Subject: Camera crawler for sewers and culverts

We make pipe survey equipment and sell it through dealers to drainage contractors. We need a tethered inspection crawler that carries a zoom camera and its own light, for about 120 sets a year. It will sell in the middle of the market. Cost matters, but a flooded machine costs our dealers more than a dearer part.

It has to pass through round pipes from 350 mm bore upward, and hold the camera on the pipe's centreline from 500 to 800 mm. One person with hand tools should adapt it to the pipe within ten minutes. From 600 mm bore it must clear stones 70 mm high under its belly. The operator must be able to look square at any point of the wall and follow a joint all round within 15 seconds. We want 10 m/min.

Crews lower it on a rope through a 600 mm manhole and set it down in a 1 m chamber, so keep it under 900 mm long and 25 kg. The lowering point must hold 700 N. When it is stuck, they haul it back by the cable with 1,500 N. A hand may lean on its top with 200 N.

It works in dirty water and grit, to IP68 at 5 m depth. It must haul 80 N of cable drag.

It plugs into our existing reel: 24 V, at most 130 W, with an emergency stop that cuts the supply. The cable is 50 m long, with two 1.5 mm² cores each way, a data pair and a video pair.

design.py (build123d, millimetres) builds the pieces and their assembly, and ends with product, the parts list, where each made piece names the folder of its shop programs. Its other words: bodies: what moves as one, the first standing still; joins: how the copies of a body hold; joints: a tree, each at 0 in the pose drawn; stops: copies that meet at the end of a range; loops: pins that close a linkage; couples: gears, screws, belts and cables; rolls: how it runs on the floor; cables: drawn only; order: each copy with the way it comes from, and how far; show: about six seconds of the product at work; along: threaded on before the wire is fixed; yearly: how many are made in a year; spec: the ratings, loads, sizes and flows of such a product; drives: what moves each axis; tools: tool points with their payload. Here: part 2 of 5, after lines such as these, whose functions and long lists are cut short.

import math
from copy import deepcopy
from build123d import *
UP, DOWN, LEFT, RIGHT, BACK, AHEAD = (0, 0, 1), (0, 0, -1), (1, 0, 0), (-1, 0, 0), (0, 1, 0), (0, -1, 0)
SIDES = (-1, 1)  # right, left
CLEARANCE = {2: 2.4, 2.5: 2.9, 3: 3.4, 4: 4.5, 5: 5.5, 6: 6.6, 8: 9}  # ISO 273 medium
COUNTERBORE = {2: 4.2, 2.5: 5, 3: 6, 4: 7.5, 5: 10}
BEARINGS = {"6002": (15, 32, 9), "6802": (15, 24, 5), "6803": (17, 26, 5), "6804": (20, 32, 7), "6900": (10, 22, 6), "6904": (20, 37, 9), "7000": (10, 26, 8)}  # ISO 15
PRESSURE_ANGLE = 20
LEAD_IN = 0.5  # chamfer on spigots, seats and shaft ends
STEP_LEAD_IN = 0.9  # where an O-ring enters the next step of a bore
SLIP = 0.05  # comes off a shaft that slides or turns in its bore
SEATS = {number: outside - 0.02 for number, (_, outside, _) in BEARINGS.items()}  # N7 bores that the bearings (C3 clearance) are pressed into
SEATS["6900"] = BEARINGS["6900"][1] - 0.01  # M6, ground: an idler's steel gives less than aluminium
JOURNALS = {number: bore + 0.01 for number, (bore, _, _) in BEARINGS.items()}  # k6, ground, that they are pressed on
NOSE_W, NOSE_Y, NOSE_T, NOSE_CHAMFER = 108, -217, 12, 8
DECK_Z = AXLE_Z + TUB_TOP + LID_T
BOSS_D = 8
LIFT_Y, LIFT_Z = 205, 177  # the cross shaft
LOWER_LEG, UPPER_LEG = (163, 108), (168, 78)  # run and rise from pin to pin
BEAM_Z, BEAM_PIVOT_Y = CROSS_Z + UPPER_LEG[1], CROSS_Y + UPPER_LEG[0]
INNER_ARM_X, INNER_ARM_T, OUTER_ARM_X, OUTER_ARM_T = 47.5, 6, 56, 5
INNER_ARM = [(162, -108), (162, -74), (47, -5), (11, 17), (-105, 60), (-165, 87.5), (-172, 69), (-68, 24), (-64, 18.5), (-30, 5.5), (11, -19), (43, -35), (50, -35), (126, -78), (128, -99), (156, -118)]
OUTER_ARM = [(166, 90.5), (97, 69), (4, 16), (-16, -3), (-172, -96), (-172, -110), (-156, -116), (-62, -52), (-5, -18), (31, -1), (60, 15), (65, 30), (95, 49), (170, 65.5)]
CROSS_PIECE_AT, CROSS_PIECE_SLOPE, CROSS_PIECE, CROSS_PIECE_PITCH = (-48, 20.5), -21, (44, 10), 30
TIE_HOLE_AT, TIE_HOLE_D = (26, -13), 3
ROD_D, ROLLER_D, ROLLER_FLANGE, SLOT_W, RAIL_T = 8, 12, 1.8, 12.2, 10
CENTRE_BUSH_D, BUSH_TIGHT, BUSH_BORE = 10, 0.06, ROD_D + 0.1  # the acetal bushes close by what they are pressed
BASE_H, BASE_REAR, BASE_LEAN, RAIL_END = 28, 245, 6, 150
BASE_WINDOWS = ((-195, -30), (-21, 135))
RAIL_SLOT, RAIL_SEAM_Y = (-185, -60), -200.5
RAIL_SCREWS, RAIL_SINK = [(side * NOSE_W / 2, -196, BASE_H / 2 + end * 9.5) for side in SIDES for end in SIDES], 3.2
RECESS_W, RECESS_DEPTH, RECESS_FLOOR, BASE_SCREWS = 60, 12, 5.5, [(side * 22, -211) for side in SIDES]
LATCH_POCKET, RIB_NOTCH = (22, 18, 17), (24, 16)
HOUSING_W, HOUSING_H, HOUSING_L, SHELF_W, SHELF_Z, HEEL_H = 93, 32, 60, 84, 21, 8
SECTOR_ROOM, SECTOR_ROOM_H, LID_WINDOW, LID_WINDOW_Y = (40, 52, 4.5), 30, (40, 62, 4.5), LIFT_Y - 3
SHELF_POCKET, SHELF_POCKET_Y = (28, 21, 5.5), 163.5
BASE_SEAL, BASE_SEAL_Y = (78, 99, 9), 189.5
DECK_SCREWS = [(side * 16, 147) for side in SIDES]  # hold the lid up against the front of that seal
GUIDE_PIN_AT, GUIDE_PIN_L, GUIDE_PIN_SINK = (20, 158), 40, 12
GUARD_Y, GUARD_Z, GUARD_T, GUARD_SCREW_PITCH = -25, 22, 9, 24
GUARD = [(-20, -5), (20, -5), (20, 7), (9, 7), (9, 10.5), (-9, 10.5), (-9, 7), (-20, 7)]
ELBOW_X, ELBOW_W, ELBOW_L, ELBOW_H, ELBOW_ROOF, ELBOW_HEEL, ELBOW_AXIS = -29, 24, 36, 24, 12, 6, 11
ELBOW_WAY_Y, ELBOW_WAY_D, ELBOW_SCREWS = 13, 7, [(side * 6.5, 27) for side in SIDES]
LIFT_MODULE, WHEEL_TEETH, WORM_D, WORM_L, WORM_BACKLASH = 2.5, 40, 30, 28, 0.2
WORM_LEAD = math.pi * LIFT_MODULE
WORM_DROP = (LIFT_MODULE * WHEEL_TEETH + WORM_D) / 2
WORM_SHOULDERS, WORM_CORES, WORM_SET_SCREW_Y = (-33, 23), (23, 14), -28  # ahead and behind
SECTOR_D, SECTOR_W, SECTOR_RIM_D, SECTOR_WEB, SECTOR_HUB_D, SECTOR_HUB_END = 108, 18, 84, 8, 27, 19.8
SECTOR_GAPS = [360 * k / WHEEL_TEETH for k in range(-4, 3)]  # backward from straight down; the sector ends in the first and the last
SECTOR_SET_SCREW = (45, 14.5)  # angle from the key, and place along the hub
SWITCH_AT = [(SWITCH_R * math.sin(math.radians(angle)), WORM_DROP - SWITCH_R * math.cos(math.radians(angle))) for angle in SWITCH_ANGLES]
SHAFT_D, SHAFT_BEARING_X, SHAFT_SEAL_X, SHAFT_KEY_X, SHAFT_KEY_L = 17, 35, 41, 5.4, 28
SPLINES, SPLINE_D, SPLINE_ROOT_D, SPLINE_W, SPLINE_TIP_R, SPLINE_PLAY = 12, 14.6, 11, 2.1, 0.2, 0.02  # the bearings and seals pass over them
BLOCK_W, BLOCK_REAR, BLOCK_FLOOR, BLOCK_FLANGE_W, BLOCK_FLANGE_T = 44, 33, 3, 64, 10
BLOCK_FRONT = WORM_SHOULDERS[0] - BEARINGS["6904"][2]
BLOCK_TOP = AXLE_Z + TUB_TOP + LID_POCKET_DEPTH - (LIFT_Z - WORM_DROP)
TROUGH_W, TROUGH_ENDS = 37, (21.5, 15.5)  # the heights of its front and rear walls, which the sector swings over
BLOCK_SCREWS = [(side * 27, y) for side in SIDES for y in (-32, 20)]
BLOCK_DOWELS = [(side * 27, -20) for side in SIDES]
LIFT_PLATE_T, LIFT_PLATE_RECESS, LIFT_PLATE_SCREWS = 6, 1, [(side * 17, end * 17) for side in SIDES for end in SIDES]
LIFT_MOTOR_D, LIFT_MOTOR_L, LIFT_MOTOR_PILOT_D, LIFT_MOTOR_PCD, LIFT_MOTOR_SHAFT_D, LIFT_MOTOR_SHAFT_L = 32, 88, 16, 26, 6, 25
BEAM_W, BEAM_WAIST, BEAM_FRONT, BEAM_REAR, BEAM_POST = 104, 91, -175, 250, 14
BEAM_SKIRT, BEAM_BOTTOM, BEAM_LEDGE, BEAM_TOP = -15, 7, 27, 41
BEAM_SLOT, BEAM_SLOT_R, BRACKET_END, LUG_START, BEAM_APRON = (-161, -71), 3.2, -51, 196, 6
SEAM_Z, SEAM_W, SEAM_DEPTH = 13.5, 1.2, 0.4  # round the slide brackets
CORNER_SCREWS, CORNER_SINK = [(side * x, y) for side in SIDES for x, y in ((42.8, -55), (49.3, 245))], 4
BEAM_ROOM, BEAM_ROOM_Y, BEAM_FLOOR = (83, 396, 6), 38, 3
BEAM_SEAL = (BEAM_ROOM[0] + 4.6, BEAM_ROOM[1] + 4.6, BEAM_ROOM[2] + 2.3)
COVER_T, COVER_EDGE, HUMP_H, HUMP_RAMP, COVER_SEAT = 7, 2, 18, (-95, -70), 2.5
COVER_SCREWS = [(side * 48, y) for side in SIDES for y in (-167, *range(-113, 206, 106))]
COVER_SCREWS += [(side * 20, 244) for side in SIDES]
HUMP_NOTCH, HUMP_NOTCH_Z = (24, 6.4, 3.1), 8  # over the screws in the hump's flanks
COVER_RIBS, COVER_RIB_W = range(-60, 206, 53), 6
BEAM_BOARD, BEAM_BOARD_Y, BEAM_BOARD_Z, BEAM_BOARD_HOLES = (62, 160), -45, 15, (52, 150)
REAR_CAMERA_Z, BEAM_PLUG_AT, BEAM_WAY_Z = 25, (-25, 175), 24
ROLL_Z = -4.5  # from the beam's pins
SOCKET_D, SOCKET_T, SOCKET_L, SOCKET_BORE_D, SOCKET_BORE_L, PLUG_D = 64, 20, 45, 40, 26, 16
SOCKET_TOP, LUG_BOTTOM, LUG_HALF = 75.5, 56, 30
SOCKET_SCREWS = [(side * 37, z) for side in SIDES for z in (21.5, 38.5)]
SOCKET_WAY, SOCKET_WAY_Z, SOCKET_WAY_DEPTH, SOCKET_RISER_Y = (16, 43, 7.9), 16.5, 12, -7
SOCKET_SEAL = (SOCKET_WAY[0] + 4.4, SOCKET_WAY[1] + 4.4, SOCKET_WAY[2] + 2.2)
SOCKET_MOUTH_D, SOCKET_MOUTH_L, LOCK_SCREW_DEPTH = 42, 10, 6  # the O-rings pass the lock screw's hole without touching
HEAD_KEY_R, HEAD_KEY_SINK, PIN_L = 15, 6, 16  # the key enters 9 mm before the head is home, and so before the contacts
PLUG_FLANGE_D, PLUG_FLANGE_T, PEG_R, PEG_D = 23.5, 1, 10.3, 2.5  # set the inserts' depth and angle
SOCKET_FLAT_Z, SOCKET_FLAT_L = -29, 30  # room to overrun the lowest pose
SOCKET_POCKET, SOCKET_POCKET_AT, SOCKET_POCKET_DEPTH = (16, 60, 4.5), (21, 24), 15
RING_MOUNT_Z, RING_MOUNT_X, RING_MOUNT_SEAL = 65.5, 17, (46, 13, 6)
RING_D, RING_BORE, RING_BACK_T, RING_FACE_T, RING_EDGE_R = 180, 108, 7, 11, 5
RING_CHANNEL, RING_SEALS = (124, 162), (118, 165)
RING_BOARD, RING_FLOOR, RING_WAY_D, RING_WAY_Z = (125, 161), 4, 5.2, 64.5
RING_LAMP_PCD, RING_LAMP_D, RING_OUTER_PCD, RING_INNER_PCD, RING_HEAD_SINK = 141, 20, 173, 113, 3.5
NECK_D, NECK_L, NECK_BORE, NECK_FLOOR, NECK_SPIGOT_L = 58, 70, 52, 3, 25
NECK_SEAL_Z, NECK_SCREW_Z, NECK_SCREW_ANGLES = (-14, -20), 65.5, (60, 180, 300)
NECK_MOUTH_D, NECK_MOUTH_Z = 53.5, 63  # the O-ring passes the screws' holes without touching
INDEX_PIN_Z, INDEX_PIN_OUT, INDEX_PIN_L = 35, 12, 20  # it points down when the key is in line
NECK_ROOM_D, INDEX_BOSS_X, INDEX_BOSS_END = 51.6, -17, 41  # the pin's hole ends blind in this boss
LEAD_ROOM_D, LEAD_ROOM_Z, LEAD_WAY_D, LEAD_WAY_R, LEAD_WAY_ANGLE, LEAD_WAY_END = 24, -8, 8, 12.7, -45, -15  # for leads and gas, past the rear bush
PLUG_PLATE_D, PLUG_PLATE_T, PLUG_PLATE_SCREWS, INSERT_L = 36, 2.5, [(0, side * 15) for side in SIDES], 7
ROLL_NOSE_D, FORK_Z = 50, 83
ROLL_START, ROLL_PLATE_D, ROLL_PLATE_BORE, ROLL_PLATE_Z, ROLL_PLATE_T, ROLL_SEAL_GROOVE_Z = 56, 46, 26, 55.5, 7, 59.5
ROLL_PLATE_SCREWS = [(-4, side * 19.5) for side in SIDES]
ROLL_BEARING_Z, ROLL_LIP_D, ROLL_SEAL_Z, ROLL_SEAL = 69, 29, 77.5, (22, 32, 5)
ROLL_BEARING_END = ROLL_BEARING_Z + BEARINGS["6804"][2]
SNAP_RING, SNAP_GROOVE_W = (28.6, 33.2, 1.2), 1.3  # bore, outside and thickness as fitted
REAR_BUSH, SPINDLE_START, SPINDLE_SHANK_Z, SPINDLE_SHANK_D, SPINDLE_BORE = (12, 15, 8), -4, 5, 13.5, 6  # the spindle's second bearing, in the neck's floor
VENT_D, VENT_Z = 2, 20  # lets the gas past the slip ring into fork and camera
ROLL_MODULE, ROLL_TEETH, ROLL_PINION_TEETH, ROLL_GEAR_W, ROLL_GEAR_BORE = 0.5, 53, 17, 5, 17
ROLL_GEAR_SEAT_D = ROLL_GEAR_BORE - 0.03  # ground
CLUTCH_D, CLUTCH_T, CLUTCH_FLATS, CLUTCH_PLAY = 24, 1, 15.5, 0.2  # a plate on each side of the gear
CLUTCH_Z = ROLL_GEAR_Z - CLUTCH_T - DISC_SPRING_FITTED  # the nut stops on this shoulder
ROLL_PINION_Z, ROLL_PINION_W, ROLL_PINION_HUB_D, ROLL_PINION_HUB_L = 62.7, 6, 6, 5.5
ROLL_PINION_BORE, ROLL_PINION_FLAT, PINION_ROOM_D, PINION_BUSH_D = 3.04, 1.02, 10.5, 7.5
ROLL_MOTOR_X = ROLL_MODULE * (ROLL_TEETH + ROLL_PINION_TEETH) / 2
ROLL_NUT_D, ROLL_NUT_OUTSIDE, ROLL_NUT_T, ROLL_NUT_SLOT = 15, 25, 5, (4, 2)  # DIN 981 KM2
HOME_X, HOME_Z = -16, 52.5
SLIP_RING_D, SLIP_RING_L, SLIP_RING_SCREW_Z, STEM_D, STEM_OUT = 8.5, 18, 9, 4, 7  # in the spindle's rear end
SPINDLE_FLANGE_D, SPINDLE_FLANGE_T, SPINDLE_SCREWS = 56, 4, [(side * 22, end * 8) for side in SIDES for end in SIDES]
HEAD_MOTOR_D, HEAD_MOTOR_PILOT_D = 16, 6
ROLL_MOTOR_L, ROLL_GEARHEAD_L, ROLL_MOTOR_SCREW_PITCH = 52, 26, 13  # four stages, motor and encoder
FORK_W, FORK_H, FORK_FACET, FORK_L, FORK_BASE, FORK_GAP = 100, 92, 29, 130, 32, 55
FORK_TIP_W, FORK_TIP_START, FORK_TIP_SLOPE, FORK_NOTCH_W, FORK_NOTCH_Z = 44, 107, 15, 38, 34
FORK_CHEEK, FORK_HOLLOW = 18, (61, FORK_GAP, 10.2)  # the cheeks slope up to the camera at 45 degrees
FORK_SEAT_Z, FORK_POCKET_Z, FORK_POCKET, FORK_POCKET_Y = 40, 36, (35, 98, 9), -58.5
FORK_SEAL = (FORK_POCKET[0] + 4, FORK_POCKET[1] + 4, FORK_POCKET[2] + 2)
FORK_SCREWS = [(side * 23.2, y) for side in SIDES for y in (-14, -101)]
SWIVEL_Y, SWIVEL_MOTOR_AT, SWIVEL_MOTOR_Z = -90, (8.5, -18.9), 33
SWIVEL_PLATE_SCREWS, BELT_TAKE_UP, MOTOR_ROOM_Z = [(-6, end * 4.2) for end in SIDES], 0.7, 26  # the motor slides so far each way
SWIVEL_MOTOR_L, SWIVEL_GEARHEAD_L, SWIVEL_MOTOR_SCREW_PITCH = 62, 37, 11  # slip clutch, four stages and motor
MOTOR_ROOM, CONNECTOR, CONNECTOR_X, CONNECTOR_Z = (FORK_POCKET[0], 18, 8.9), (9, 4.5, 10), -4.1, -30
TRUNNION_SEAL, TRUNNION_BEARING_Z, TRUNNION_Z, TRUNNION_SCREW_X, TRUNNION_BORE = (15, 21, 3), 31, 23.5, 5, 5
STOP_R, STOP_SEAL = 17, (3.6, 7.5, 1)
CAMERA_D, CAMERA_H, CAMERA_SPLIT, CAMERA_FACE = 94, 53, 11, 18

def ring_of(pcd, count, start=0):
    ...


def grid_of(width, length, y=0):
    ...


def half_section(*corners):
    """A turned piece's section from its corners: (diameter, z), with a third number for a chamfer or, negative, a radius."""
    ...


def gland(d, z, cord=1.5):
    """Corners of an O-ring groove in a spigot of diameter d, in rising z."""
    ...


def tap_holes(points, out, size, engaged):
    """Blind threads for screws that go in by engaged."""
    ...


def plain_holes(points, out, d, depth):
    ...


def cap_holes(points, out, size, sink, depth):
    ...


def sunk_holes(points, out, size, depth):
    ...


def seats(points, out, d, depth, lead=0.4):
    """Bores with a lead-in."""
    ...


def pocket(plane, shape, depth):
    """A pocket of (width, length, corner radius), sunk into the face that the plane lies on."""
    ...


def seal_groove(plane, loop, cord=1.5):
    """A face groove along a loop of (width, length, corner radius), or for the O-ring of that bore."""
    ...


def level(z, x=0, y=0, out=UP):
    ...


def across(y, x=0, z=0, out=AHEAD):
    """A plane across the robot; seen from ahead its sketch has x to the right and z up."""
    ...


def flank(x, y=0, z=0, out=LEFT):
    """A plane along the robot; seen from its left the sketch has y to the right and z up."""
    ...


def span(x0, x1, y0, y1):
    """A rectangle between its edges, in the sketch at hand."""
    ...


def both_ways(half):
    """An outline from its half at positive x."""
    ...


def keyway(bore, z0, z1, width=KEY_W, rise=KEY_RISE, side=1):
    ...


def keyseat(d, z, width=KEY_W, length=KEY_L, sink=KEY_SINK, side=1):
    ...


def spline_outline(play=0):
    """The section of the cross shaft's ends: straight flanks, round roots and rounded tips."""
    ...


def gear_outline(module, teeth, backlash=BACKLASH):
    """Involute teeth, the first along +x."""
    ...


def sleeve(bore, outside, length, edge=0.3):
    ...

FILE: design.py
# ================================================================ lift
def make_lift_base():
    """Origin on the lid, between the axles."""
    half, inside, shelf_y = NOSE_W / 2, NOSE_W / 2 - RAIL_T, BASE_WINDOWS[1][1]
    pin_z, housing = LIFT_Z - DECK_Z, (LIFT_Y - HOUSING_L / 2, LIFT_Y + HOUSING_L / 2)
    with BuildPart() as base:
        with BuildSketch(flank(-half)):
            Polygon((NOSE_Y, 0), (BASE_REAR, 0), (BASE_REAR, HEEL_H), (housing[1], HEEL_H), (housing[1], HOUSING_H), (housing[0], HOUSING_H), (housing[0], BASE_H), (NOSE_Y + BASE_LEAN, BASE_H), (NOSE_Y, 4), align=None)
        extrude(amount=NOSE_W)
        for side in SIDES:  # room for the inner arms
            pocket(level(HOUSING_H, side * (HOUSING_W / 2 + 10), RAIL_END + 60), (20, 120, 5.5), HOUSING_H)
        for front, rear in BASE_WINDOWS:
            pocket(level(BASE_H, y=(front + rear) / 2), (2 * inside, rear - front, 5.5), BASE_H)
        pocket(level(BASE_H, y=housing[0] - 30), (SHELF_W, 60, 5.5), BASE_H - SHELF_Z)
        pocket(level(BASE_H, y=NOSE_Y), (RECESS_W, 2 * RECESS_DEPTH, 4.2), BASE_H - RECESS_FLOOR)
        pocket(level(0, y=NOSE_Y, out=DOWN), (LATCH_POCKET[0], 2 * LATCH_POCKET[1], 4.2), LATCH_POCKET[2])
        pocket(level(0, y=BASE_WINDOWS[0][1], out=DOWN), (RIB_NOTCH[0], 40, 4.2), RIB_NOTCH[1])
        plain_holes([(x, y, RECESS_FLOOR) for x, y in BASE_SCREWS], UP, CLEARANCE[4], RECESS_FLOOR)
        with BuildSketch(flank(-half, sum(RAIL_SLOT) / 2, pin_z)):
            SlotCenterToCenter(RAIL_SLOT[1] - RAIL_SLOT[0], SLOT_W)
        extrude(amount=NOSE_W, mode=Mode.SUBTRACT)
        pocket(level(0, y=LIFT_Y, out=DOWN), SECTOR_ROOM, SECTOR_ROOM_H)
        pocket(level(0, y=SHELF_POCKET_Y, out=DOWN), SHELF_POCKET, SHELF_Z - 3)
        seal_groove(level(0, y=BASE_SEAL_Y, out=DOWN), BASE_SEAL, 2)
        for side in SIDES:
            out, mouth = (side, 0, 0), [(side * HOUSING_W / 2, LIFT_Y, pin_z)]
            seats(mouth, out, SEATS["6802"], HOUSING_W / 2 - SHAFT_BEARING_X)
            plain_holes(mouth, out, 22, HOUSING_W / 2)
            plain_holes([(side * half, GUARD_Y + end * GUARD_SCREW_PITCH / 2, GUARD_Z) for end in SIDES], out, 3, RAIL_T)  # M3
            with BuildSketch(flank(side * half)):  # seam between rail and front
                span(RAIL_SEAM_Y - SEAM_W, RAIL_SEAM_Y, 0, BASE_H)
            extrude(amount=-side * SEAM_DEPTH, mode=Mode.SUBTRACT)
        for x, y, z in RAIL_SCREWS:
            out = (math.copysign(1, x), 0, 0)
            plain_holes([(x, y, z)], out, COUNTERBORE[3], RAIL_SINK)
            tap_holes([(x - out[0] * RAIL_SINK, y, z)], out, 3, 5)
        tap_holes([(x, LIFT_Y + y, 0) for x, y in BLOCK_SCREWS], DOWN, 4, 7)
        tap_holes([(x, y, 0) for x, y in DECK_SCREWS], DOWN, 4, 7)
        plain_holes([(x, LIFT_Y + y, 0) for x, y in BLOCK_DOWELS], DOWN, 4.05, 5)
        plain_holes([(ELBOW_X, shelf_y + ELBOW_WAY_Y, SHELF_Z)], UP, ELBOW_WAY_D, SHELF_Z)
        tap_holes([(ELBOW_X + x, shelf_y + y, SHELF_Z) for x, y in ELBOW_SCREWS], UP, 3, 6)
        plain_holes([(*GUIDE_PIN_AT, SHELF_Z)], UP, 2.98, GUIDE_PIN_SINK + 1)
    return base.part


def make_arm_guard():
    with BuildPart() as guard:
        with BuildSketch():
            Polygon(*GUARD, align=None)
            fillet(vertices(), 1.6)
        extrude(amount=GUARD_T)
        cap_holes([(end * GUARD_SCREW_PITCH / 2, 0, GUARD_T) for end in SIDES], UP, 3, 3.5, GUARD_T)
    return guard.part


def make_socket_block():
    """Turns the lift cable down into the body. Origin under the middle of its front."""
    with BuildPart() as block:
        with BuildSketch(flank(-ELBOW_W / 2)):
            Polygon((0, 0), (ELBOW_L, 0), (ELBOW_L, ELBOW_HEEL), (ELBOW_ROOF, ELBOW_H), (0, ELBOW_H), align=None)
        extrude(amount=ELBOW_W)
        plain_holes([(0, 0, ELBOW_AXIS)], AHEAD, 12, 9.5)  # M12 x 1
        plain_holes([(0, 0, ELBOW_AXIS)], AHEAD, 11, ELBOW_WAY_Y + 4)
        plain_holes([(0, ELBOW_WAY_Y, 0)], DOWN, ELBOW_WAY_D, ELBOW_AXIS)
        seal_groove(level(0, y=ELBOW_WAY_Y, out=DOWN), 10)
        cap_holes([(x, y, ELBOW_H) for x, y in ELBOW_SCREWS], UP, 3, ELBOW_H - 10, ELBOW_H)
    return block.part


def make_cross_shaft():
    """The caps clamp the inner arms on its splines, against the grooves' ends."""
    journal, end, splines = JOURNALS["6802"], INNER_ARM_X + INNER_ARM_T - 0.2, spline_outline(SPLINE_PLAY)
    with BuildPart() as shaft:
        revolve(half_section((0, -end), (journal, -end, LEAD_IN), (journal, -SHAFT_BEARING_X), (SHAFT_D - 0.03, -SHAFT_BEARING_X, 0.3), (SHAFT_D - 0.03, SHAFT_BEARING_X, 0.3),
                             (journal, SHAFT_BEARING_X), (journal, end, LEAD_IN), (0, end)), Axis.Z)
        for side in SIDES:
            with BuildSketch(level(side * INNER_ARM_X, out=(0, 0, side))):
                Circle(SHAFT_D)
                add(splines, mode=Mode.SUBTRACT)
            extrude(amount=INNER_ARM_T, mode=Mode.SUBTRACT)
            tap_holes([(0, 0, side * end)], (0, 0, side), 6, 8)
            keyseat(SHAFT_D, SHAFT_KEY_X, length=SHAFT_KEY_L, side=side)
    return shaft.part


def worm_gap(z):
    """The tooth gap that the worm rolls out of its wheel, in the plane at z. The worm lies toward +x."""
    r, slope = WORM_D / 2, math.tan(math.radians(PRESSURE_ANGLE))
    tip, root = (math.sqrt((r + depth * LIFT_MODULE) ** 2 - z ** 2) for depth in (1, 1.25))
    flanks = []
    for side in SIDES:
        thread = lambda h: side * (WORM_LEAD / 4 + WORM_BACKLASH / 2 - (math.hypot(h, z) - r) * slope) + LIFT_MODULE / 2 * math.atan2(z, h)  # its flank, h from the worm's axis
        points = [Vector(WORM_DROP - root, thread(tip), z)]
        for h in (tip + (r - 1.5 * LIFT_MODULE - tip) * k / 5 for k in range(6)):
            touch = (r - h) * 0.02 / (thread(h + 0.01) - thread(h - 0.01))  # where its normal meets the pitch point
            points.append(Vector(WORM_DROP - h, touch, z).rotate(Axis.Z, math.degrees((thread(h) - touch) / (WORM_DROP - r))))
        flanks.append(points)
    return Face(Wire([*map(Edge.make_spline, flanks), *[Edge.make_line(flanks[0][k], flanks[1][k]) for k in (0, -1)]]))


def make_worm_gap():
    with BuildPart() as gap:
        loft([worm_gap((SECTOR_W + 1) * k / 6) for k in range(-3, 4)])
    return gap.part


def sector_blank():
    """Rim, web and hub."""
    reach = lambda angle, d: radial(angle, d / 2, 0)[0][:2]
    first, last, rim, web, knee = SECTOR_GAPS[0], SECTOR_GAPS[-1], SECTOR_W / 2, SECTOR_WEB / 2, LIFT_MODULE * (WHEEL_TEETH - 3.2)
    with BuildPart() as blank:
        revolve(half_section((0, -web), (SECTOR_RIM_D, -web), (SECTOR_RIM_D, -rim), (SECTOR_D, -rim), (SECTOR_D, rim), (SECTOR_RIM_D, rim), (SECTOR_RIM_D, web), (0, web)).rotate(Axis.Z, -135), Axis.Z, 270)
        with BuildSketch():
            Polygon(reach(first - 70, SECTOR_HUB_D - 0.1), reach(first, knee), reach(first, 1.3 * SECTOR_D), reach(last, 1.3 * SECTOR_D), reach(last, knee), reach(last + 70, SECTOR_HUB_D - 0.1), align=None)
        extrude(amount=SECTOR_W, both=True, mode=Mode.INTERSECT)
        revolve(half_section((0, -rim), (SECTOR_HUB_D, -rim), (SECTOR_HUB_D, SECTOR_HUB_END, LEAD_IN), (0, SECTOR_HUB_END)), Axis.Z)
        seats([(0, 0, SECTOR_HUB_END)], UP, SHAFT_D, SECTOR_HUB_END + rim)
    return blank.part


def make_worm_sector():
    """Its throated teeth wrap the worm and bear along lines."""
    # The teeth are cut with ball mills, for want of a worm hob
    blank, gap = sector_blank(), make_worm_gap()
    with BuildPart() as sector:
        add(blank)
        Torus(WORM_DROP, WORM_D / 2 - LIFT_MODULE, rotation=(0, 0, 180), mode=Mode.SUBTRACT)
        for angle in SECTOR_GAPS:
            add(gap.rotate(Axis.Z, angle), mode=Mode.SUBTRACT)
        for side in SIDES:
            keyway(SHAFT_D, -SECTOR_W / 2, SECTOR_HUB_END, side=side)
        point, out = radial(SECTOR_SET_SCREW[0], SECTOR_HUB_D / 2, SECTOR_SET_SCREW[1])
        plain_holes([point], out, 3, SECTOR_HUB_D / 2)  # M3
    return sector.part


def make_worm():
    """Its lead angle of 4.8 degrees locks it, so the lift stays where it stops. The load pushes it back into the angular-contact bearing."""
    (front, rear), (neck, core) = WORM_SHOULDERS, WORM_CORES
    large, small, end = JOURNALS["6904"], JOURNALS["7000"], rear + BEARINGS["7000"][2]
    tip_r, root_r = WORM_D / 2 + LIFT_MODULE, WORM_D / 2 - 1.25 * LIFT_MODULE
    half = lambda r: WORM_LEAD / 4 + (r - WORM_D / 2) * math.tan(math.radians(PRESSURE_ANGLE))
    with BuildSketch(Plane.XZ) as gap:
        Polygon((root_r, -half(root_r)), (tip_r + 0.3, -half(tip_r + 0.3)), (tip_r + 0.3, half(tip_r + 0.3)), (root_r, half(root_r)), align=None)
    turn = Solid.sweep(gap.sketch.face(), Edge.make_helix(WORM_LEAD, WORM_LEAD, WORM_D / 2), is_frenet=True)
    with BuildPart() as worm:
        revolve(half_section((0, BLOCK_FRONT), (large, BLOCK_FRONT, LEAD_IN), (large, front), (neck, front, 0.3), (neck, -WORM_L / 2), (2 * tip_r, -WORM_L / 2), (2 * tip_r, WORM_L / 2),
                             (core, WORM_L / 2), (core, rear, 0.3), (small, rear), (small, end, LEAD_IN), (0, end)), Axis.Z)
        for k in range(-3, 2):
            add(turn.translate((0, 0, (k + 0.5) * WORM_LEAD)), mode=Mode.SUBTRACT)
        plain_holes([(0, 0, BLOCK_FRONT)], DOWN, LIFT_MOTOR_SHAFT_D, LIFT_MOTOR_SHAFT_L - LIFT_PLATE_T + 2)
        plain_holes([(neck / 2, 0, WORM_SET_SCREW_Y)], LEFT, 4, neck / 2)  # M4
    return worm.part


def make_worm_block():
    """Origin in the middle of the worm, which runs in a trough of gear grease."""
    (front, rear), half, underside = WORM_SHOULDERS, BLOCK_W / 2, BLOCK_TOP - BLOCK_FLANGE_T
    _, outer, width = BEARINGS["7000"]
    with BuildPart() as block:
        for wide, z in ((BLOCK_W, -half), (BLOCK_FLANGE_W, underside)):
            with BuildSketch(level(z)):
                span(-wide / 2, wide / 2, BLOCK_FRONT, BLOCK_REAR)
            extrude(amount=BLOCK_TOP - z)
        for z, start in zip(TROUGH_ENDS, (BLOCK_FRONT, 0)):
            with BuildSketch(level(z)):
                span(-TROUGH_W / 2, TROUGH_W / 2, start, BLOCK_REAR)
            extrude(amount=BLOCK_TOP - z, mode=Mode.SUBTRACT)
        pocket(level(BLOCK_TOP, y=(front + rear) / 2), (TROUGH_W, rear - front, 8.3), BLOCK_TOP + half - BLOCK_FLOOR)
        seats([(0, BLOCK_FRONT, 0)], AHEAD, BEARINGS["6904"][1], 20)
        plain_holes([(0, 0, 0)], AHEAD, outer, rear + width + 0.1)
        plain_holes([(0, BLOCK_REAR, 0)], BACK, 22, 5)
        plain_holes([(x, y, BLOCK_TOP) for x, y in BLOCK_SCREWS], UP, CLEARANCE[4], BLOCK_FLANGE_T)
        plain_holes([(x, y, BLOCK_TOP) for x, y in BLOCK_DOWELS], UP, 3.98, 7)
        tap_holes([(x, BLOCK_FRONT, z) for x, z in LIFT_PLATE_SCREWS], AHEAD, 4, 6)
        plain_holes([(-half, y, z) for y, z in SWITCH_AT], RIGHT, 5, half)  # M5 x 0.5
    return block.part


def make_lift_motor_plate():
    floor = LIFT_PLATE_T - LIFT_PLATE_RECESS
    with BuildPart() as plate:
        with BuildSketch():
            RectangleRounded(BLOCK_W, BLOCK_W, 4)
        extrude(amount=LIFT_PLATE_T)
        plain_holes([(0, 0, LIFT_PLATE_T)], UP, 34, LIFT_PLATE_RECESS)  # only the bearing's outer ring touches it
        plain_holes([(0, 0, floor)], UP, LIFT_MOTOR_PILOT_D, floor)
        sunk_holes([(x, y, floor) for x, y in ring_of(LIFT_MOTOR_PCD, 4, 45)], UP, 3, floor)
        plain_holes([(x, y, LIFT_PLATE_T) for x, y in LIFT_PLATE_SCREWS], UP, CLEARANCE[4], LIFT_PLATE_T)
    return plate.part


def cross_piece_holes():
    slope = math.radians(CROSS_PIECE_SLOPE)
    return [(CROSS_PIECE_AT[0] + end * CROSS_PIECE_PITCH / 2 * math.cos(slope), CROSS_PIECE_AT[1] + end * CROSS_PIECE_PITCH / 2 * math.sin(slope)) for end in SIDES]


def make_left_inner_arm():
    """Origin on the middle pivot; z runs outward."""
    foot, top, splines = (LOWER_LEG[0], -LOWER_LEG[1]), (-UPPER_LEG[0], UPPER_LEG[1]), spline_outline()
    with BuildPart() as arm:
        with BuildSketch():
            Polygon(*INNER_ARM, align=None)
            with Locations(foot):
                Circle(12.5)
            with Locations(top):
                Circle(10)
            with Locations(foot):
                add(splines, mode=Mode.SUBTRACT)
            Circle(CENTRE_BUSH_D / 2, mode=Mode.SUBTRACT)
        extrude(amount=INNER_ARM_T)
        sunk_holes([(*top, INNER_ARM_T)], UP, 5, INNER_ARM_T)
        sunk_holes([(x, y, INNER_ARM_T) for x, y in cross_piece_holes()], UP, 4, INNER_ARM_T)
        plain_holes([(*TIE_HOLE_AT, INNER_ARM_T)], UP, TIE_HOLE_D, INNER_ARM_T)
    return arm.part


def make_right_inner_arm():
    with BuildPart() as arm:
        add(make_left_inner_arm().mirror(Plane.XY))
    return arm.part


def make_left_outer_arm():
    """Origin on the middle pivot; z runs outward."""
    foot, top = (-LOWER_LEG[0], -LOWER_LEG[1]), UPPER_LEG
    with BuildPart() as arm:
        with BuildSketch():
            Polygon(*OUTER_ARM, align=None)
            for place, r in ((foot, 11), ((0, 0), 15), (top, 13)):
                with Locations(place):
                    Circle(r)
        extrude(amount=OUTER_ARM_T)
        sunk_holes([(x, y, OUTER_ARM_T) for x, y in (foot, (0, 0), top)], UP, 5, OUTER_ARM_T)
    return arm.part


def make_right_outer_arm():
    with BuildPart() as arm:
        add(make_left_outer_arm().mirror(Plane.XY))
    return arm.part


def make_cross_piece():
    with BuildPart() as bar:
        with BuildSketch():
            Rectangle(*CROSS_PIECE)
        extrude(amount=INNER_ARM_X, both=True)
        for side in SIDES:
            tap_holes([(end * CROSS_PIECE_PITCH / 2, 0, side * INNER_ARM_X) for end in SIDES], (0, 0, side), 4, 8)
    return bar.part


def rod(half):
    with BuildPart() as bar:
        revolve(half_section((0, -half), (ROD_D - SLIP, -half, 0.3), (ROD_D - SLIP, half, 0.3), (0, half)), Axis.Z)
        for side in SIDES:
            tap_holes([(0, 0, side * half)], (0, 0, side), 5, 7)
    return bar.part


def make_long_rod():
    return rod(OUTER_ARM_X)


def make_short_rod():
    return rod(INNER_ARM_X)


def flanged(bore, outside, length, flange_d, flange_t):
    """A bush that runs from z = -length to its flange, which stands on z = 0."""
    with BuildPart() as bush:
        revolve(half_section((bore, -length, 0.2), (outside, -length, 0.4), (outside, 0), (flange_d, 0), (flange_d, flange_t), (bore, flange_t, 0.2)), Axis.Z)
    return bush.part


def make_slider():
    return flanged(BUSH_BORE, ROLLER_D, RAIL_T - 0.4, 17, ROLLER_FLANGE)


def make_pivot_sleeve():
    return flanged(BUSH_BORE, ROLLER_D + BUSH_TIGHT, RAIL_T - 0.2, 17, OUTER_ARM_X - BEAM_WAIST / 2 - 0.2)


def make_centre_bush():
    return flanged(BUSH_BORE, CENTRE_BUSH_D + BUSH_TIGHT, INNER_ARM_T, 24, OUTER_ARM_X - INNER_ARM_X - INNER_ARM_T - 0.1)


def make_centre_pin():
    """Origin on the outer arm."""
    neck = INNER_ARM_X - OUTER_ARM_X - 0.1
    with BuildPart() as pin:
        revolve(half_section((0, neck - 3), (16, neck - 3, LEAD_IN), (16, neck), (ROD_D - SLIP, neck), (ROD_D - SLIP, 0, 0.3), (0, 0)), Axis.Z)
        plain_holes([(0, 0, 0)], UP, 5, 3 - neck)  # M5
    return pin.part


def make_pivot_cap():
    with BuildPart() as cap:
        revolve(half_section((0, 0), (21, 0, 0.3), (21, 5, 1), (0, 5)), Axis.Z)
        sunk_holes([(0, 0, 5)], UP, 6, 5)
    return cap.part


# ================================================================ beam
def make_beam():
    """Origin at the level of its pins, over the middle of the body."""
    waist, rail = BEAM_WAIST / 2, BEAM_WAIST / 2 - RAIL_T
    post, apron = BEAM_REAR - BEAM_POST, BEAM_FRONT + BEAM_APRON
    with BuildPart() as beam:
        with BuildSketch(level(BEAM_SKIRT)):
            span(-BEAM_W / 2, BEAM_W / 2, BEAM_FRONT, BEAM_REAR)
        extrude(amount=BEAM_TOP - BEAM_SKIRT)
        for side in SIDES:  # the inner arms fold in under the ledge
            pocket(level(BEAM_SKIRT, side * (waist + 10), post - 220, DOWN), (20, 440, 5.5), BEAM_LEDGE - BEAM_SKIRT)
        with BuildSketch(level(BEAM_SKIRT)):  # leaves the slide brackets, the pivot lugs and both end walls
            span(-rail, rail, apron, post)
            fillet(vertices(), 4.2)
            span(-BEAM_W, BEAM_W, BRACKET_END, LUG_START)
        extrude(amount=BEAM_BOTTOM - BEAM_SKIRT, mode=Mode.SUBTRACT)
        for side in SIDES:
            pocket(flank(side * waist, sum(BEAM_SLOT) / 2, out=(side, 0, 0)), (BEAM_SLOT[1] - BEAM_SLOT[0] + SLOT_W, SLOT_W, BEAM_SLOT_R), RAIL_T + 5)
            seats([(side * waist, BEAM_PIVOT_Y, 0)], (side, 0, 0), ROLLER_D, RAIL_T)
            with BuildSketch(flank(side * waist)):
                span(BEAM_FRONT, BRACKET_END + SEAM_W, SEAM_Z - SEAM_W, SEAM_Z)
                span(BRACKET_END, BRACKET_END + SEAM_W, BEAM_BOTTOM, SEAM_Z)
            extrude(amount=-side * SEAM_DEPTH, mode=Mode.SUBTRACT)
        plain_holes([(x, y, BEAM_SKIRT) for x, y in CORNER_SCREWS], DOWN, COUNTERBORE[3], CORNER_SINK)
        tap_holes([(x, y, BEAM_SKIRT + CORNER_SINK) for x, y in CORNER_SCREWS], DOWN, 3, 6)
        pocket(level(BEAM_TOP, y=BEAM_ROOM_Y), BEAM_ROOM, BEAM_TOP - BEAM_BOTTOM - BEAM_FLOOR)
        seal_groove(level(BEAM_TOP, y=BEAM_ROOM_Y), BEAM_SEAL, 2)
        with BuildSketch(level(BEAM_BOTTOM + BEAM_FLOOR)):
            with Locations(*grid_of(*BEAM_BOARD_HOLES, BEAM_BOARD_Y)):
                Circle(BOSS_D / 2)
        extrude(amount=BEAM_BOARD_Z - BEAM_BOTTOM - BEAM_FLOOR)
        tap_holes([(x, y, BEAM_BOARD_Z) for x, y in grid_of(*BEAM_BOARD_HOLES, BEAM_BOARD_Y)], UP, 3, 4.4)
        tap_holes([(x, y, BEAM_TOP) for x, y in COVER_SCREWS], UP, 3, 5.5)
        tap_holes([(x, BEAM_FRONT, ROLL_Z + z) for x, z in SOCKET_SCREWS], AHEAD, 4, 8)
        plain_holes([(0, BEAM_FRONT, BEAM_WAY_Z)], AHEAD, 14, 16)
        plain_holes([(0, BEAM_REAR, REAR_CAMERA_Z)], BACK, 20, BEAM_POST + 1)  # M20 x 1.5
        plain_holes([(*BEAM_PLUG_AT, BEAM_BOTTOM)], DOWN, 12.2, BEAM_FLOOR)
    return beam.part


def make_beam_cover():
    half, (width, length, r) = BEAM_W / 2, BEAM_ROOM
    ribs = [BEAM_ROOM_Y - (length + COVER_RIB_W) / 2, *COVER_RIBS, BEAM_ROOM_Y + (length + COVER_RIB_W) / 2]
    with BuildPart() as cover:
        with BuildSketch(flank(-half)):
            Polygon((BEAM_FRONT + 0.2, 0), (BEAM_REAR, 0), (BEAM_REAR, COVER_EDGE), (BEAM_REAR - COVER_T + COVER_EDGE, COVER_T), (HUMP_RAMP[1], COVER_T), (HUMP_RAMP[0], HUMP_H), (BEAM_FRONT + 0.2, HUMP_H), align=None)
        extrude(amount=BEAM_W)
        for side in SIDES:
            split(bisect_by=Plane((side * half, 0, COVER_EDGE), z_dir=(-side, 0, -1)))
        for front, rear in zip(ribs, ribs[1:]):  # the ribs between these bays hold it flat against the gas
            pocket(level(0, y=(front + rear) / 2, out=DOWN), (width, rear - front - COVER_RIB_W, r), COVER_T - 2.5)
        pocket(level(0, y=HUMP_RAMP[0] - 32, out=DOWN), (66, 62, 6), HUMP_H - 3)
        cap_holes([(x, y, HUMP_H) for x, y in COVER_SCREWS], UP, 3, HUMP_H - COVER_SEAT, HUMP_H)
        for side in SIDES:
            pocket(level(HUMP_H, side * half, COVER_SCREWS[1][1]), HUMP_NOTCH, HUMP_H - HUMP_NOTCH_Z)
    return cover.part

def make_head_socket():
    """Origin on the roll axis, on the beam's front."""
    bottom, ledge, edge = BEAM_BOTTOM - ROLL_Z, BEAM_LEDGE - ROLL_Z, BEAM_TOP + COVER_EDGE - ROLL_Z
    roof = lambda z: BEAM_W / 2 - (z - edge)
    with BuildPart() as socket:
        with BuildSketch(across(0)):
            Polygon(*both_ways([(BEAM_WAIST / 2, bottom), (BEAM_WAIST / 2, ledge), (BEAM_W / 2, ledge), (BEAM_W / 2, edge), (roof(SOCKET_TOP), SOCKET_TOP)]), align=None)
            Circle(SOCKET_D / 2 + 0.5)
            fillet([v for v in vertices() if abs(v.Y - bottom) < 0.01 and abs(v.X) < SOCKET_D / 2], 4.2)
            fillet([v for v in vertices() if abs(v.Y - ledge) < 0.01 and abs(v.X) < BEAM_W / 2 - 1], 4.2)
        extrude(amount=SOCKET_T)
        with BuildSketch(across(0)):  # carries the ring light
            Polygon(*both_ways([(LUG_HALF, LUG_BOTTOM), (LUG_HALF, edge + BEAM_W / 2 - LUG_HALF), (roof(SOCKET_TOP), SOCKET_TOP)]), align=None)
        extrude(amount=SOCKET_L)
        with Locations(across(0)):
            add(turned((0, 0), (SOCKET_D, 0), (SOCKET_D, SOCKET_L, 1.5), (0, SOCKET_L)))
        with BuildSketch(across(0)):
            span(-SOCKET_D, SOCKET_D, -SOCKET_D, SOCKET_FLAT_Z)
        extrude(amount=SOCKET_FLAT_L, mode=Mode.SUBTRACT)
        seats([(0, -SOCKET_L, 0)], AHEAD, SOCKET_MOUTH_D, SOCKET_MOUTH_L)
        seats([(0, SOCKET_MOUTH_L - SOCKET_L, 0)], AHEAD, SOCKET_BORE_D, SOCKET_BORE_L - SOCKET_MOUTH_L, STEP_LEAD_IN)
        plain_holes([(0, SOCKET_BORE_L - SOCKET_L, -HEAD_KEY_R)], AHEAD, 3.98, HEAD_KEY_SINK + 1)
        plain_holes([(0, SOCKET_BORE_L - SOCKET_L, PEG_R)], AHEAD, PEG_D, 3)
        for side in SIDES:
            pocket(across(0, side * SOCKET_POCKET_AT[0], SOCKET_POCKET_AT[1], BACK), SOCKET_POCKET, SOCKET_POCKET_DEPTH)
        plain_holes([(0, -SOCKET_L, 0)], AHEAD, PLUG_D, SOCKET_L - SOCKET_WAY_DEPTH + 1)
        pocket(across(0, z=SOCKET_WAY_Z, out=BACK), SOCKET_WAY, SOCKET_WAY_DEPTH)
        seal_groove(across(0, z=SOCKET_WAY_Z, out=BACK), SOCKET_SEAL)
        cap_holes([(x, -SOCKET_T, z) for x, z in SOCKET_SCREWS], AHEAD, 4, SOCKET_T - 8, SOCKET_T)
        plain_holes([(0, LOCK_SCREW_DEPTH - SOCKET_L, -SOCKET_D / 2)], DOWN, 5, SOCKET_D / 2)  # M5
        seal_groove(across(-SOCKET_L, z=RING_MOUNT_Z), RING_MOUNT_SEAL)
        tap_holes([(side * RING_MOUNT_X, -SOCKET_L, RING_MOUNT_Z) for side in SIDES], AHEAD, 4, 8)
        plain_holes([(0, -SOCKET_L, RING_WAY_Z)], AHEAD, RING_WAY_D, SOCKET_L + SOCKET_RISER_Y)
        plain_holes([(0, SOCKET_RISER_Y, SOCKET_TOP)], UP, 6.75, SOCKET_TOP - 2 * SOCKET_WAY_Z)
        plain_holes([(0, SOCKET_RISER_Y, SOCKET_TOP)], UP, 8, 10)  # M8 for the fill valve
    return socket.part


# ================================================================ ring light (z ahead, y up)
def make_ring_housing():
    with BuildPart() as housing:
        revolve(half_section((RING_BORE, 0, LEAD_IN), (RING_D, 0, 1.5), (RING_D, RING_BACK_T, 0.4), (RING_BORE, RING_BACK_T)), Axis.Z)
        with BuildSketch(level(RING_BACK_T)):
            Circle(RING_CHANNEL[1] / 2)
            Circle(RING_CHANNEL[0] / 2, mode=Mode.SUBTRACT)
        extrude(amount=RING_FLOOR - RING_BACK_T, mode=Mode.SUBTRACT)
        for bore in RING_SEALS:
            seal_groove(level(RING_BACK_T), bore)
        plain_holes([(x, y, RING_BACK_T) for x, y in ring_of(RING_OUTER_PCD, 12)], UP, 3, RING_BACK_T)  # M3
        plain_holes([(x, y, RING_BACK_T) for x, y in ring_of(RING_INNER_PCD, 6)], UP, 2.5, RING_BACK_T)  # M2.5
        sunk_holes([(side * RING_MOUNT_X, RING_MOUNT_Z, RING_FLOOR) for side in SIDES], UP, 4, RING_FLOOR)
        plain_holes([(0, RING_WAY_Z, RING_FLOOR)], UP, RING_WAY_D, RING_FLOOR)
    return housing.part


def make_ring_face():
    lamps = [(x, y, RING_FACE_T) for x, y in ring_of(RING_LAMP_PCD, 6, 90)]
    with BuildPart() as face:
        revolve(half_section((RING_BORE, 0), (RING_D, 0, 0.4), (RING_D, RING_FACE_T, -RING_EDGE_R), (RING_BORE, RING_FACE_T, 1)), Axis.Z)
        with BuildSketch():  # room for the lamps
            Circle(RING_CHANNEL[1] / 2)
            Circle(RING_CHANNEL[0] / 2, mode=Mode.SUBTRACT)
        extrude(amount=4, mode=Mode.SUBTRACT)
        plain_holes(lamps, UP, RING_LAMP_D, 4.5)
        plain_holes(lamps, UP, RING_LAMP_D - 4, RING_FACE_T)
        for pcd, count, size, sink, opening in ((RING_OUTER_PCD, 12, 3, RING_HEAD_SINK + 1, 8), (RING_INNER_PCD, 6, 2.5, RING_HEAD_SINK, -8)):
            with BuildSketch(level(RING_FACE_T)):  # the screws' heads lie in notches of the rims
                with PolarLocations((pcd + opening) / 2, count):
                    SlotCenterToCenter(abs(opening), COUNTERBORE[size])
            extrude(amount=-sink, mode=Mode.SUBTRACT)
            plain_holes([(x, y, RING_FACE_T) for x, y in ring_of(pcd, count)], UP, CLEARANCE[size], RING_FACE_T)
    return face.part


# ================================================================ neck and roll drive (z ahead, x up)
def radial(angle, r, z):
    out = (math.cos(math.radians(angle)), math.sin(math.radians(angle)), 0)
    return (r * out[0], r * out[1], z), out


def make_neck():
    spigot, collar, step = SOCKET_BORE_D - SLIP, SOCKET_MOUTH_D - SLIP, 0.5 - SOCKET_MOUTH_L
    seat, ramp, bush = PLUG_PLATE_T - NECK_SPIGOT_L, NECK_MOUTH_Z - 0.2, REAR_BUSH[1]
    with BuildPart() as neck:
        revolve(half_section((LEAD_ROOM_D, seat), (PLUG_PLATE_D, seat), (PLUG_PLATE_D, -NECK_SPIGOT_L), (spigot, -NECK_SPIGOT_L, 1), *gland(spigot, NECK_SEAL_Z[1]), *gland(spigot, NECK_SEAL_Z[0]), (spigot, step),
                             (collar, step, LEAD_IN), (collar, 0), (NECK_D, 0, LEAD_IN), (NECK_D, NECK_L, 0.3), (NECK_MOUTH_D, NECK_L, LEAD_IN), (NECK_MOUTH_D, ramp), (NECK_BORE, ramp - 1.5),
                             (NECK_BORE, INDEX_BOSS_END), (bush, INDEX_BOSS_END), (bush, LEAD_ROOM_Z), (LEAD_ROOM_D, LEAD_ROOM_Z)), Axis.Z)
        with BuildSketch(level(NECK_FLOOR)):  # room for the motor, which leaves the index pin's boss
            Circle(NECK_ROOM_D / 2)
            split(bisect_by=Plane.YZ.offset(INDEX_BOSS_X))
            fillet([v for v in vertices() if v.X < 0], 8.5)
        extrude(amount=INDEX_BOSS_END - NECK_FLOOR, mode=Mode.SUBTRACT)
        plain_holes([radial(LEAD_WAY_ANGLE, LEAD_WAY_R, NECK_FLOOR)[0]], UP, LEAD_WAY_D, NECK_FLOOR - LEAD_WAY_END)
        for angle in NECK_SCREW_ANGLES:
            point, out = radial(angle, NECK_D / 2 - 0.2, NECK_SCREW_Z)
            sunk_holes([point], out, 2.5, 4)
        plain_holes([(-SOCKET_MOUTH_D / 2, 0, -LOCK_SCREW_DEPTH)], RIGHT, 5.1, 3)  # for the lock screw
        plain_holes([(-NECK_D / 2, 0, INDEX_PIN_Z)], RIGHT, 3.98, INDEX_PIN_L - INDEX_PIN_OUT + 0.5)
        plain_holes([(-HEAD_KEY_R, 0, seat)], DOWN, 4.1, PIN_L - HEAD_KEY_SINK - PLUG_PLATE_T)
        tap_holes([(x, y, seat) for x, y in PLUG_PLATE_SCREWS], DOWN, 2, 3.5)
    return neck.part


def make_plug_plate():
    """Carries the head's plug, and comes off to reach its contacts. Origin on the spigot's end."""
    with BuildPart() as plate:
        revolve(half_section((PLUG_D, PLUG_FLANGE_T), (PLUG_FLANGE_D + 0.2, PLUG_FLANGE_T), (PLUG_FLANGE_D + 0.2, 0), (PLUG_PLATE_D - 0.1, 0), (PLUG_PLATE_D - 0.1, PLUG_PLATE_T), (PLUG_D, PLUG_PLATE_T)), Axis.Z)
        plain_holes([(PEG_R, 0, PLUG_FLANGE_T)], DOWN, PEG_D, PLUG_PLATE_T)
        seats([(-HEAD_KEY_R, 0, 0)], DOWN, 4.2, PLUG_PLATE_T, 0.3)
        sunk_holes([(x, y, 0) for x, y in PLUG_PLATE_SCREWS], DOWN, 2, PLUG_PLATE_T)
    return plate.part


def make_rear_bush():
    bore, outside, length = REAR_BUSH
    return flanged(bore, outside + 0.03, length, 17.2, 1)


def make_roll_housing():
    """Its z are those of the neck."""
    bore, groove, groove_end = SEATS["6804"], SNAP_RING[1], ROLL_BEARING_END + SNAP_GROOVE_W
    spigot, collar, end, floor = NECK_BORE - SLIP, NECK_MOUTH_D - SLIP, FORK_Z - 0.5, ROLL_PLATE_Z + ROLL_PLATE_T
    with BuildPart() as housing:
        revolve(half_section((ROLL_PLATE_D, ROLL_START, 0.3), (spigot, ROLL_START, LEAD_IN), *gland(spigot, ROLL_SEAL_GROOVE_Z), (spigot, NECK_MOUTH_Z), (collar, NECK_MOUTH_Z, 0.3), (collar, NECK_L), (NECK_D, NECK_L, 0.3),
                             (NECK_D, NECK_L + 3), (ROLL_NOSE_D, NECK_L + 7), (ROLL_NOSE_D, end, 1), (bore, end, LEAD_IN), (bore, groove_end), (groove, groove_end), (groove, ROLL_BEARING_END), (bore, ROLL_BEARING_END),
                             (bore, ROLL_BEARING_Z), (ROLL_LIP_D, ROLL_BEARING_Z), (ROLL_LIP_D, floor), (ROLL_PLATE_D, floor)), Axis.Z)
        plain_holes([(ROLL_MOTOR_X, 0, floor)], DOWN, PINION_ROOM_D, ROLL_BEARING_Z + 0.2 - floor)  # the pinion slides into this with its motor
        tap_holes([(x, y, floor) for x, y in ROLL_PLATE_SCREWS], DOWN, 2.5, 5)
        for angle in NECK_SCREW_ANGLES:
            point, out = radial(angle, NECK_MOUTH_D / 2, NECK_SCREW_Z)
            tap_holes([point], out, 2.5, 6)
    return housing.part


def make_spindle():
    """Its z are those of the neck, through whose whole length it runs."""
    journal, seat, tail, pocket_d = BEARINGS["6804"][0], ROLL_BEARING_Z + 0.2, REAR_BUSH[0] - SLIP, SLIP_RING_D + 0.1
    flange, end, thread_start, relief = SPINDLE_FLANGE_D - SLIP, FORK_Z + SPINDLE_FLANGE_T, CLUTCH_Z - ROLL_NUT_T - 1, CLUTCH_Z - 1.6
    with BuildPart() as spindle:
        revolve(half_section((pocket_d, SPINDLE_START, 0.3), (tail, SPINDLE_START, LEAD_IN), (tail, SPINDLE_SHANK_Z), (SPINDLE_SHANK_D, SPINDLE_SHANK_Z + 1), (SPINDLE_SHANK_D, thread_start - 0.75),
                             (ROLL_NUT_D, thread_start), (ROLL_NUT_D, relief), (SPINDLE_SHANK_D, relief), (SPINDLE_SHANK_D, CLUTCH_Z), (ROLL_GEAR_SEAT_D, CLUTCH_Z, 0.3),  # M15 x 1
                             (ROLL_GEAR_SEAT_D, seat), (journal, seat, LEAD_IN), (journal, ROLL_BEARING_END), (ROLL_SEAL[0], ROLL_BEARING_END, 0.3), (ROLL_SEAL[0], FORK_Z, -0.5), (flange, FORK_Z, 0.3),
                             (flange, end, LEAD_IN), (SPINDLE_BORE, end, LEAD_IN), (SPINDLE_BORE, SPINDLE_START + SLIP_RING_L), (pocket_d, SPINDLE_START + SLIP_RING_L)), Axis.Z)
        with BuildSketch(level(CLUTCH_Z)):  # two flats drive the clutch plates
            for side in SIDES:
                span(side * CLUTCH_FLATS / 2, side * journal, -journal, journal)
        extrude(amount=seat - CLUTCH_Z, mode=Mode.SUBTRACT)
        plain_holes([(SPINDLE_SHANK_D / 2, 0, VENT_Z)], LEFT, VENT_D, SPINDLE_SHANK_D)
        plain_holes([(SPINDLE_SHANK_D / 2, 0, SLIP_RING_SCREW_Z)], LEFT, 3, SPINDLE_SHANK_D / 2)  # M3
        sunk_holes([(z, x, FORK_Z) for x, z in SPINDLE_SCREWS], DOWN, 3, SPINDLE_FLANGE_T)
    return spindle.part


def make_clutch_plate():
    with BuildPart() as plate:
        Cylinder(CLUTCH_D / 2, CLUTCH_T, align=ON_FLOOR)
        with BuildSketch():
            Circle((ROLL_GEAR_BORE + CLUTCH_PLAY) / 2)
            Rectangle(CLUTCH_FLATS + CLUTCH_PLAY, CLUTCH_D, mode=Mode.INTERSECT)
        extrude(amount=CLUTCH_T, mode=Mode.SUBTRACT)
    return plate.part


def make_roll_gear():
    """It drives by friction between the clutch plates, so that a knock on the head doesn't reach the gearhead."""
    with BuildPart() as gear:
        extrude(gear_outline(ROLL_MODULE, ROLL_TEETH, 0.06), ROLL_GEAR_W, dir=UP)
        seats([(0, 0, ROLL_GEAR_W)], UP, ROLL_GEAR_BORE, ROLL_GEAR_W)
    return gear.part


def make_roll_pinion():
    """It slides on the motor's shaft, which gives only torque, through its flat; its hub runs in the bush."""
    hub = ROLL_PINION_HUB_D - SLIP
    with BuildPart() as pinion:
        extrude(gear_outline(ROLL_MODULE, ROLL_PINION_TEETH, 0.06), ROLL_PINION_W, dir=UP)
        revolve(half_section((0, -ROLL_PINION_HUB_L), (hub, -ROLL_PINION_HUB_L, 0.3), (hub, 0), (0, 0)), Axis.Z)
        with BuildSketch():
            Circle(ROLL_PINION_BORE / 2)
            split(bisect_by=Plane.YZ.offset(ROLL_PINION_FLAT), keep=Keep.BOTTOM)
        extrude(amount=ROLL_PINION_W, both=True, mode=Mode.SUBTRACT)
    return pinion.part


def make_pinion_bush():
    """Its bore also takes the motor's pilot."""
    return sleeve(ROLL_PINION_HUB_D, PINION_BUSH_D + 0.03, ROLL_PLATE_T, 0.2)


def make_roll_motor_plate():
    """With its two screws out, it draws off over the spindle's nut with motor, bush and pinion."""
    top = ROLL_PLATE_T
    with BuildPart() as plate:
        revolve(half_section((ROLL_PLATE_BORE, 0), (ROLL_PLATE_D - SLIP, 0), (ROLL_PLATE_D - SLIP, top, 0.3), (ROLL_PLATE_BORE, top)), Axis.Z)
        plain_holes([(HOME_X, 0, top)], UP, 4.1, top)  # home sensor
        plain_holes([(ROLL_MOTOR_X, 0, top)], UP, PINION_BUSH_D, top)
        sunk_holes([(ROLL_MOTOR_X, side * ROLL_MOTOR_SCREW_PITCH / 2, top) for side in SIDES], UP, 2, top)
        plain_holes([(x, y, top) for x, y in ROLL_PLATE_SCREWS], UP, CLEARANCE[2.5], top)
    return plate.part


# ================================================================ fork and camera
def make_fork():
    half_w, half_h, gap = FORK_W / 2, FORK_H / 2, FORK_GAP / 2
    arm, seat_end, ridge = half_w - FORK_FACET + half_h - gap, FORK_TIP_SLOPE - FORK_L, -FORK_BASE - FORK_CHEEK
    with BuildPart() as fork:
        with BuildSketch(across(0)):
            Rectangle(FORK_W, FORK_H)
            chamfer(vertices(), FORK_FACET)
        extrude(amount=FORK_L)
        with BuildSketch(level(-gap)):  # the slot for the camera, over both cheeks
            Polygon(*both_ways([(half_w, -FORK_L), (half_w, -FORK_BASE), (half_w - FORK_CHEEK, ridge)]), align=None)
        extrude(amount=FORK_GAP, mode=Mode.SUBTRACT)
        pocket(across(ridge), FORK_HOLLOW, FORK_CHEEK)
        for side in SIDES:
            split(bisect_by=Plane((side * arm, -FORK_TIP_START, 0), z_dir=(-side * (FORK_L - FORK_TIP_START), arm - FORK_TIP_W / 2, 0)))
            split(bisect_by=Plane((0, seat_end, side * half_h), z_dir=(0, 1, -side)))
        for side in SIDES:
            out = (0, 0, side)
            pocket(level(side * half_h, y=seat_end + FORK_L / 2, out=out), (FORK_W, FORK_L, 1), half_h - FORK_SEAT_Z)
            pocket(level(side * half_h, y=seat_end - 10, out=out), (FORK_NOTCH_W, 20, 3.2), half_h - FORK_NOTCH_Z)
            pocket(level(side * half_h, y=seat_end, out=out), (FORK_NOTCH_W, 20, 1), half_h - FORK_SEAT_Z)
            pocket(level(side * FORK_SEAT_Z, y=FORK_POCKET_Y, out=out), FORK_POCKET, FORK_SEAT_Z - FORK_POCKET_Z)
            seal_groove(level(side * FORK_SEAT_Z, y=FORK_POCKET_Y, out=out), FORK_SEAL)
            tap_holes([(x, y, side * FORK_SEAT_Z) for x, y in FORK_SCREWS], out, 2.5, 4.5)
            seats([(0, SWIVEL_Y, side * FORK_POCKET_Z)], out, SEATS["6802"], FORK_POCKET_Z - TRUNNION_BEARING_Z)
            plain_holes([(0, SWIVEL_Y, side * FORK_POCKET_Z)], out, TRUNNION_SEAL[1], FORK_POCKET_Z - gap)
        x, y = SWIVEL_MOTOR_AT
        pocket(level(-FORK_POCKET_Z, y=y, out=DOWN), MOTOR_ROOM, FORK_POCKET_Z + MOTOR_ROOM_Z)  # motor and wires
        pocket(level(FORK_POCKET_Z, y=y), MOTOR_ROOM, FORK_POCKET_Z - SWIVEL_MOTOR_Z)  # the motor's plate slides in this
        plain_holes([(x, y, SWIVEL_MOTOR_Z)], UP, HEAD_MOTOR_D + 2 * BELT_TAKE_UP, SWIVEL_MOTOR_Z - MOTOR_ROOM_Z)
        plain_holes([(u, y + v, SWIVEL_MOTOR_Z) for u, v in SWIVEL_PLATE_SCREWS], UP, 2.5, SWIVEL_MOTOR_Z - MOTOR_ROOM_Z)  # M2.5
        plain_holes([(0, SWIVEL_Y + STOP_R, -FORK_POCKET_Z)], DOWN, 3, FORK_POCKET_Z - gap)  # M3
        plain_holes([(0, 0, 0)], BACK, SPINDLE_FLANGE_D, SPINDLE_FLANGE_T)
        plain_holes([(0, 0, 0)], BACK, 9, 12)
        seal_groove(across(-SPINDLE_FLANGE_T, out=BACK), 20)
        tap_holes([(x, -SPINDLE_FLANGE_T, z) for x, z in SPINDLE_SCREWS], BACK, 3, 6)
    return fork.part


def make_swivel_motor_plate():
    """It slides away from the camera to tension the belt. Origin in the middle of the motor's room."""
    x, top = SWIVEL_MOTOR_AT[0], FORK_POCKET_Z - SWIVEL_MOTOR_Z
    with BuildPart() as plate:
        with BuildSketch():
            SlotOverall(MOTOR_ROOM[0] - 2 * BELT_TAKE_UP, MOTOR_ROOM[1] - 2 * BELT_TAKE_UP)
            with Locations(*SWIVEL_PLATE_SCREWS):
                SlotCenterToCenter(2 * BELT_TAKE_UP, CLEARANCE[2.5], rotation=90, mode=Mode.SUBTRACT)
        extrude(amount=top)
        plain_holes([(x, 0, top)], UP, HEAD_MOTOR_PILOT_D, top)
        sunk_holes([(x + side * SWIVEL_MOTOR_SCREW_PITCH / 2, 0, top) for side in SIDES], UP, 2, top)
    return plate.part


def make_fork_cover():
    """Its y are those of the fork; it stands on z = 0."""
    high, top = FORK_H / 2 - FORK_SEAT_Z, FORK_W / 2 - FORK_FACET
    with BuildPart() as cover:
        with BuildSketch(across(0)):
            Polygon(*both_ways([(top + high - 0.5, 0), (top + high - 0.5, 0.5), (top, high)]), align=None)
        extrude(amount=FORK_L - FORK_TIP_SLOPE - 0.2)
        pocket(level(0, y=FORK_POCKET_Y, out=DOWN), FORK_POCKET, high - 1.7)
        cap_holes([(x, y, high) for x, y in FORK_SCREWS], UP, 2.5, high - 1.5, high)
    return cover.part


def ball_slice(y0, y1):
    """The camera's ball between its two flats, from y0 to y1."""
    Sphere(CAMERA_D / 2)
    with BuildSketch(level(-CAMERA_H / 2)) as plan:
        span(-CAMERA_D, CAMERA_D, y0, y1)
    extrude(plan.sketch, CAMERA_H, mode=Mode.INTERSECT)
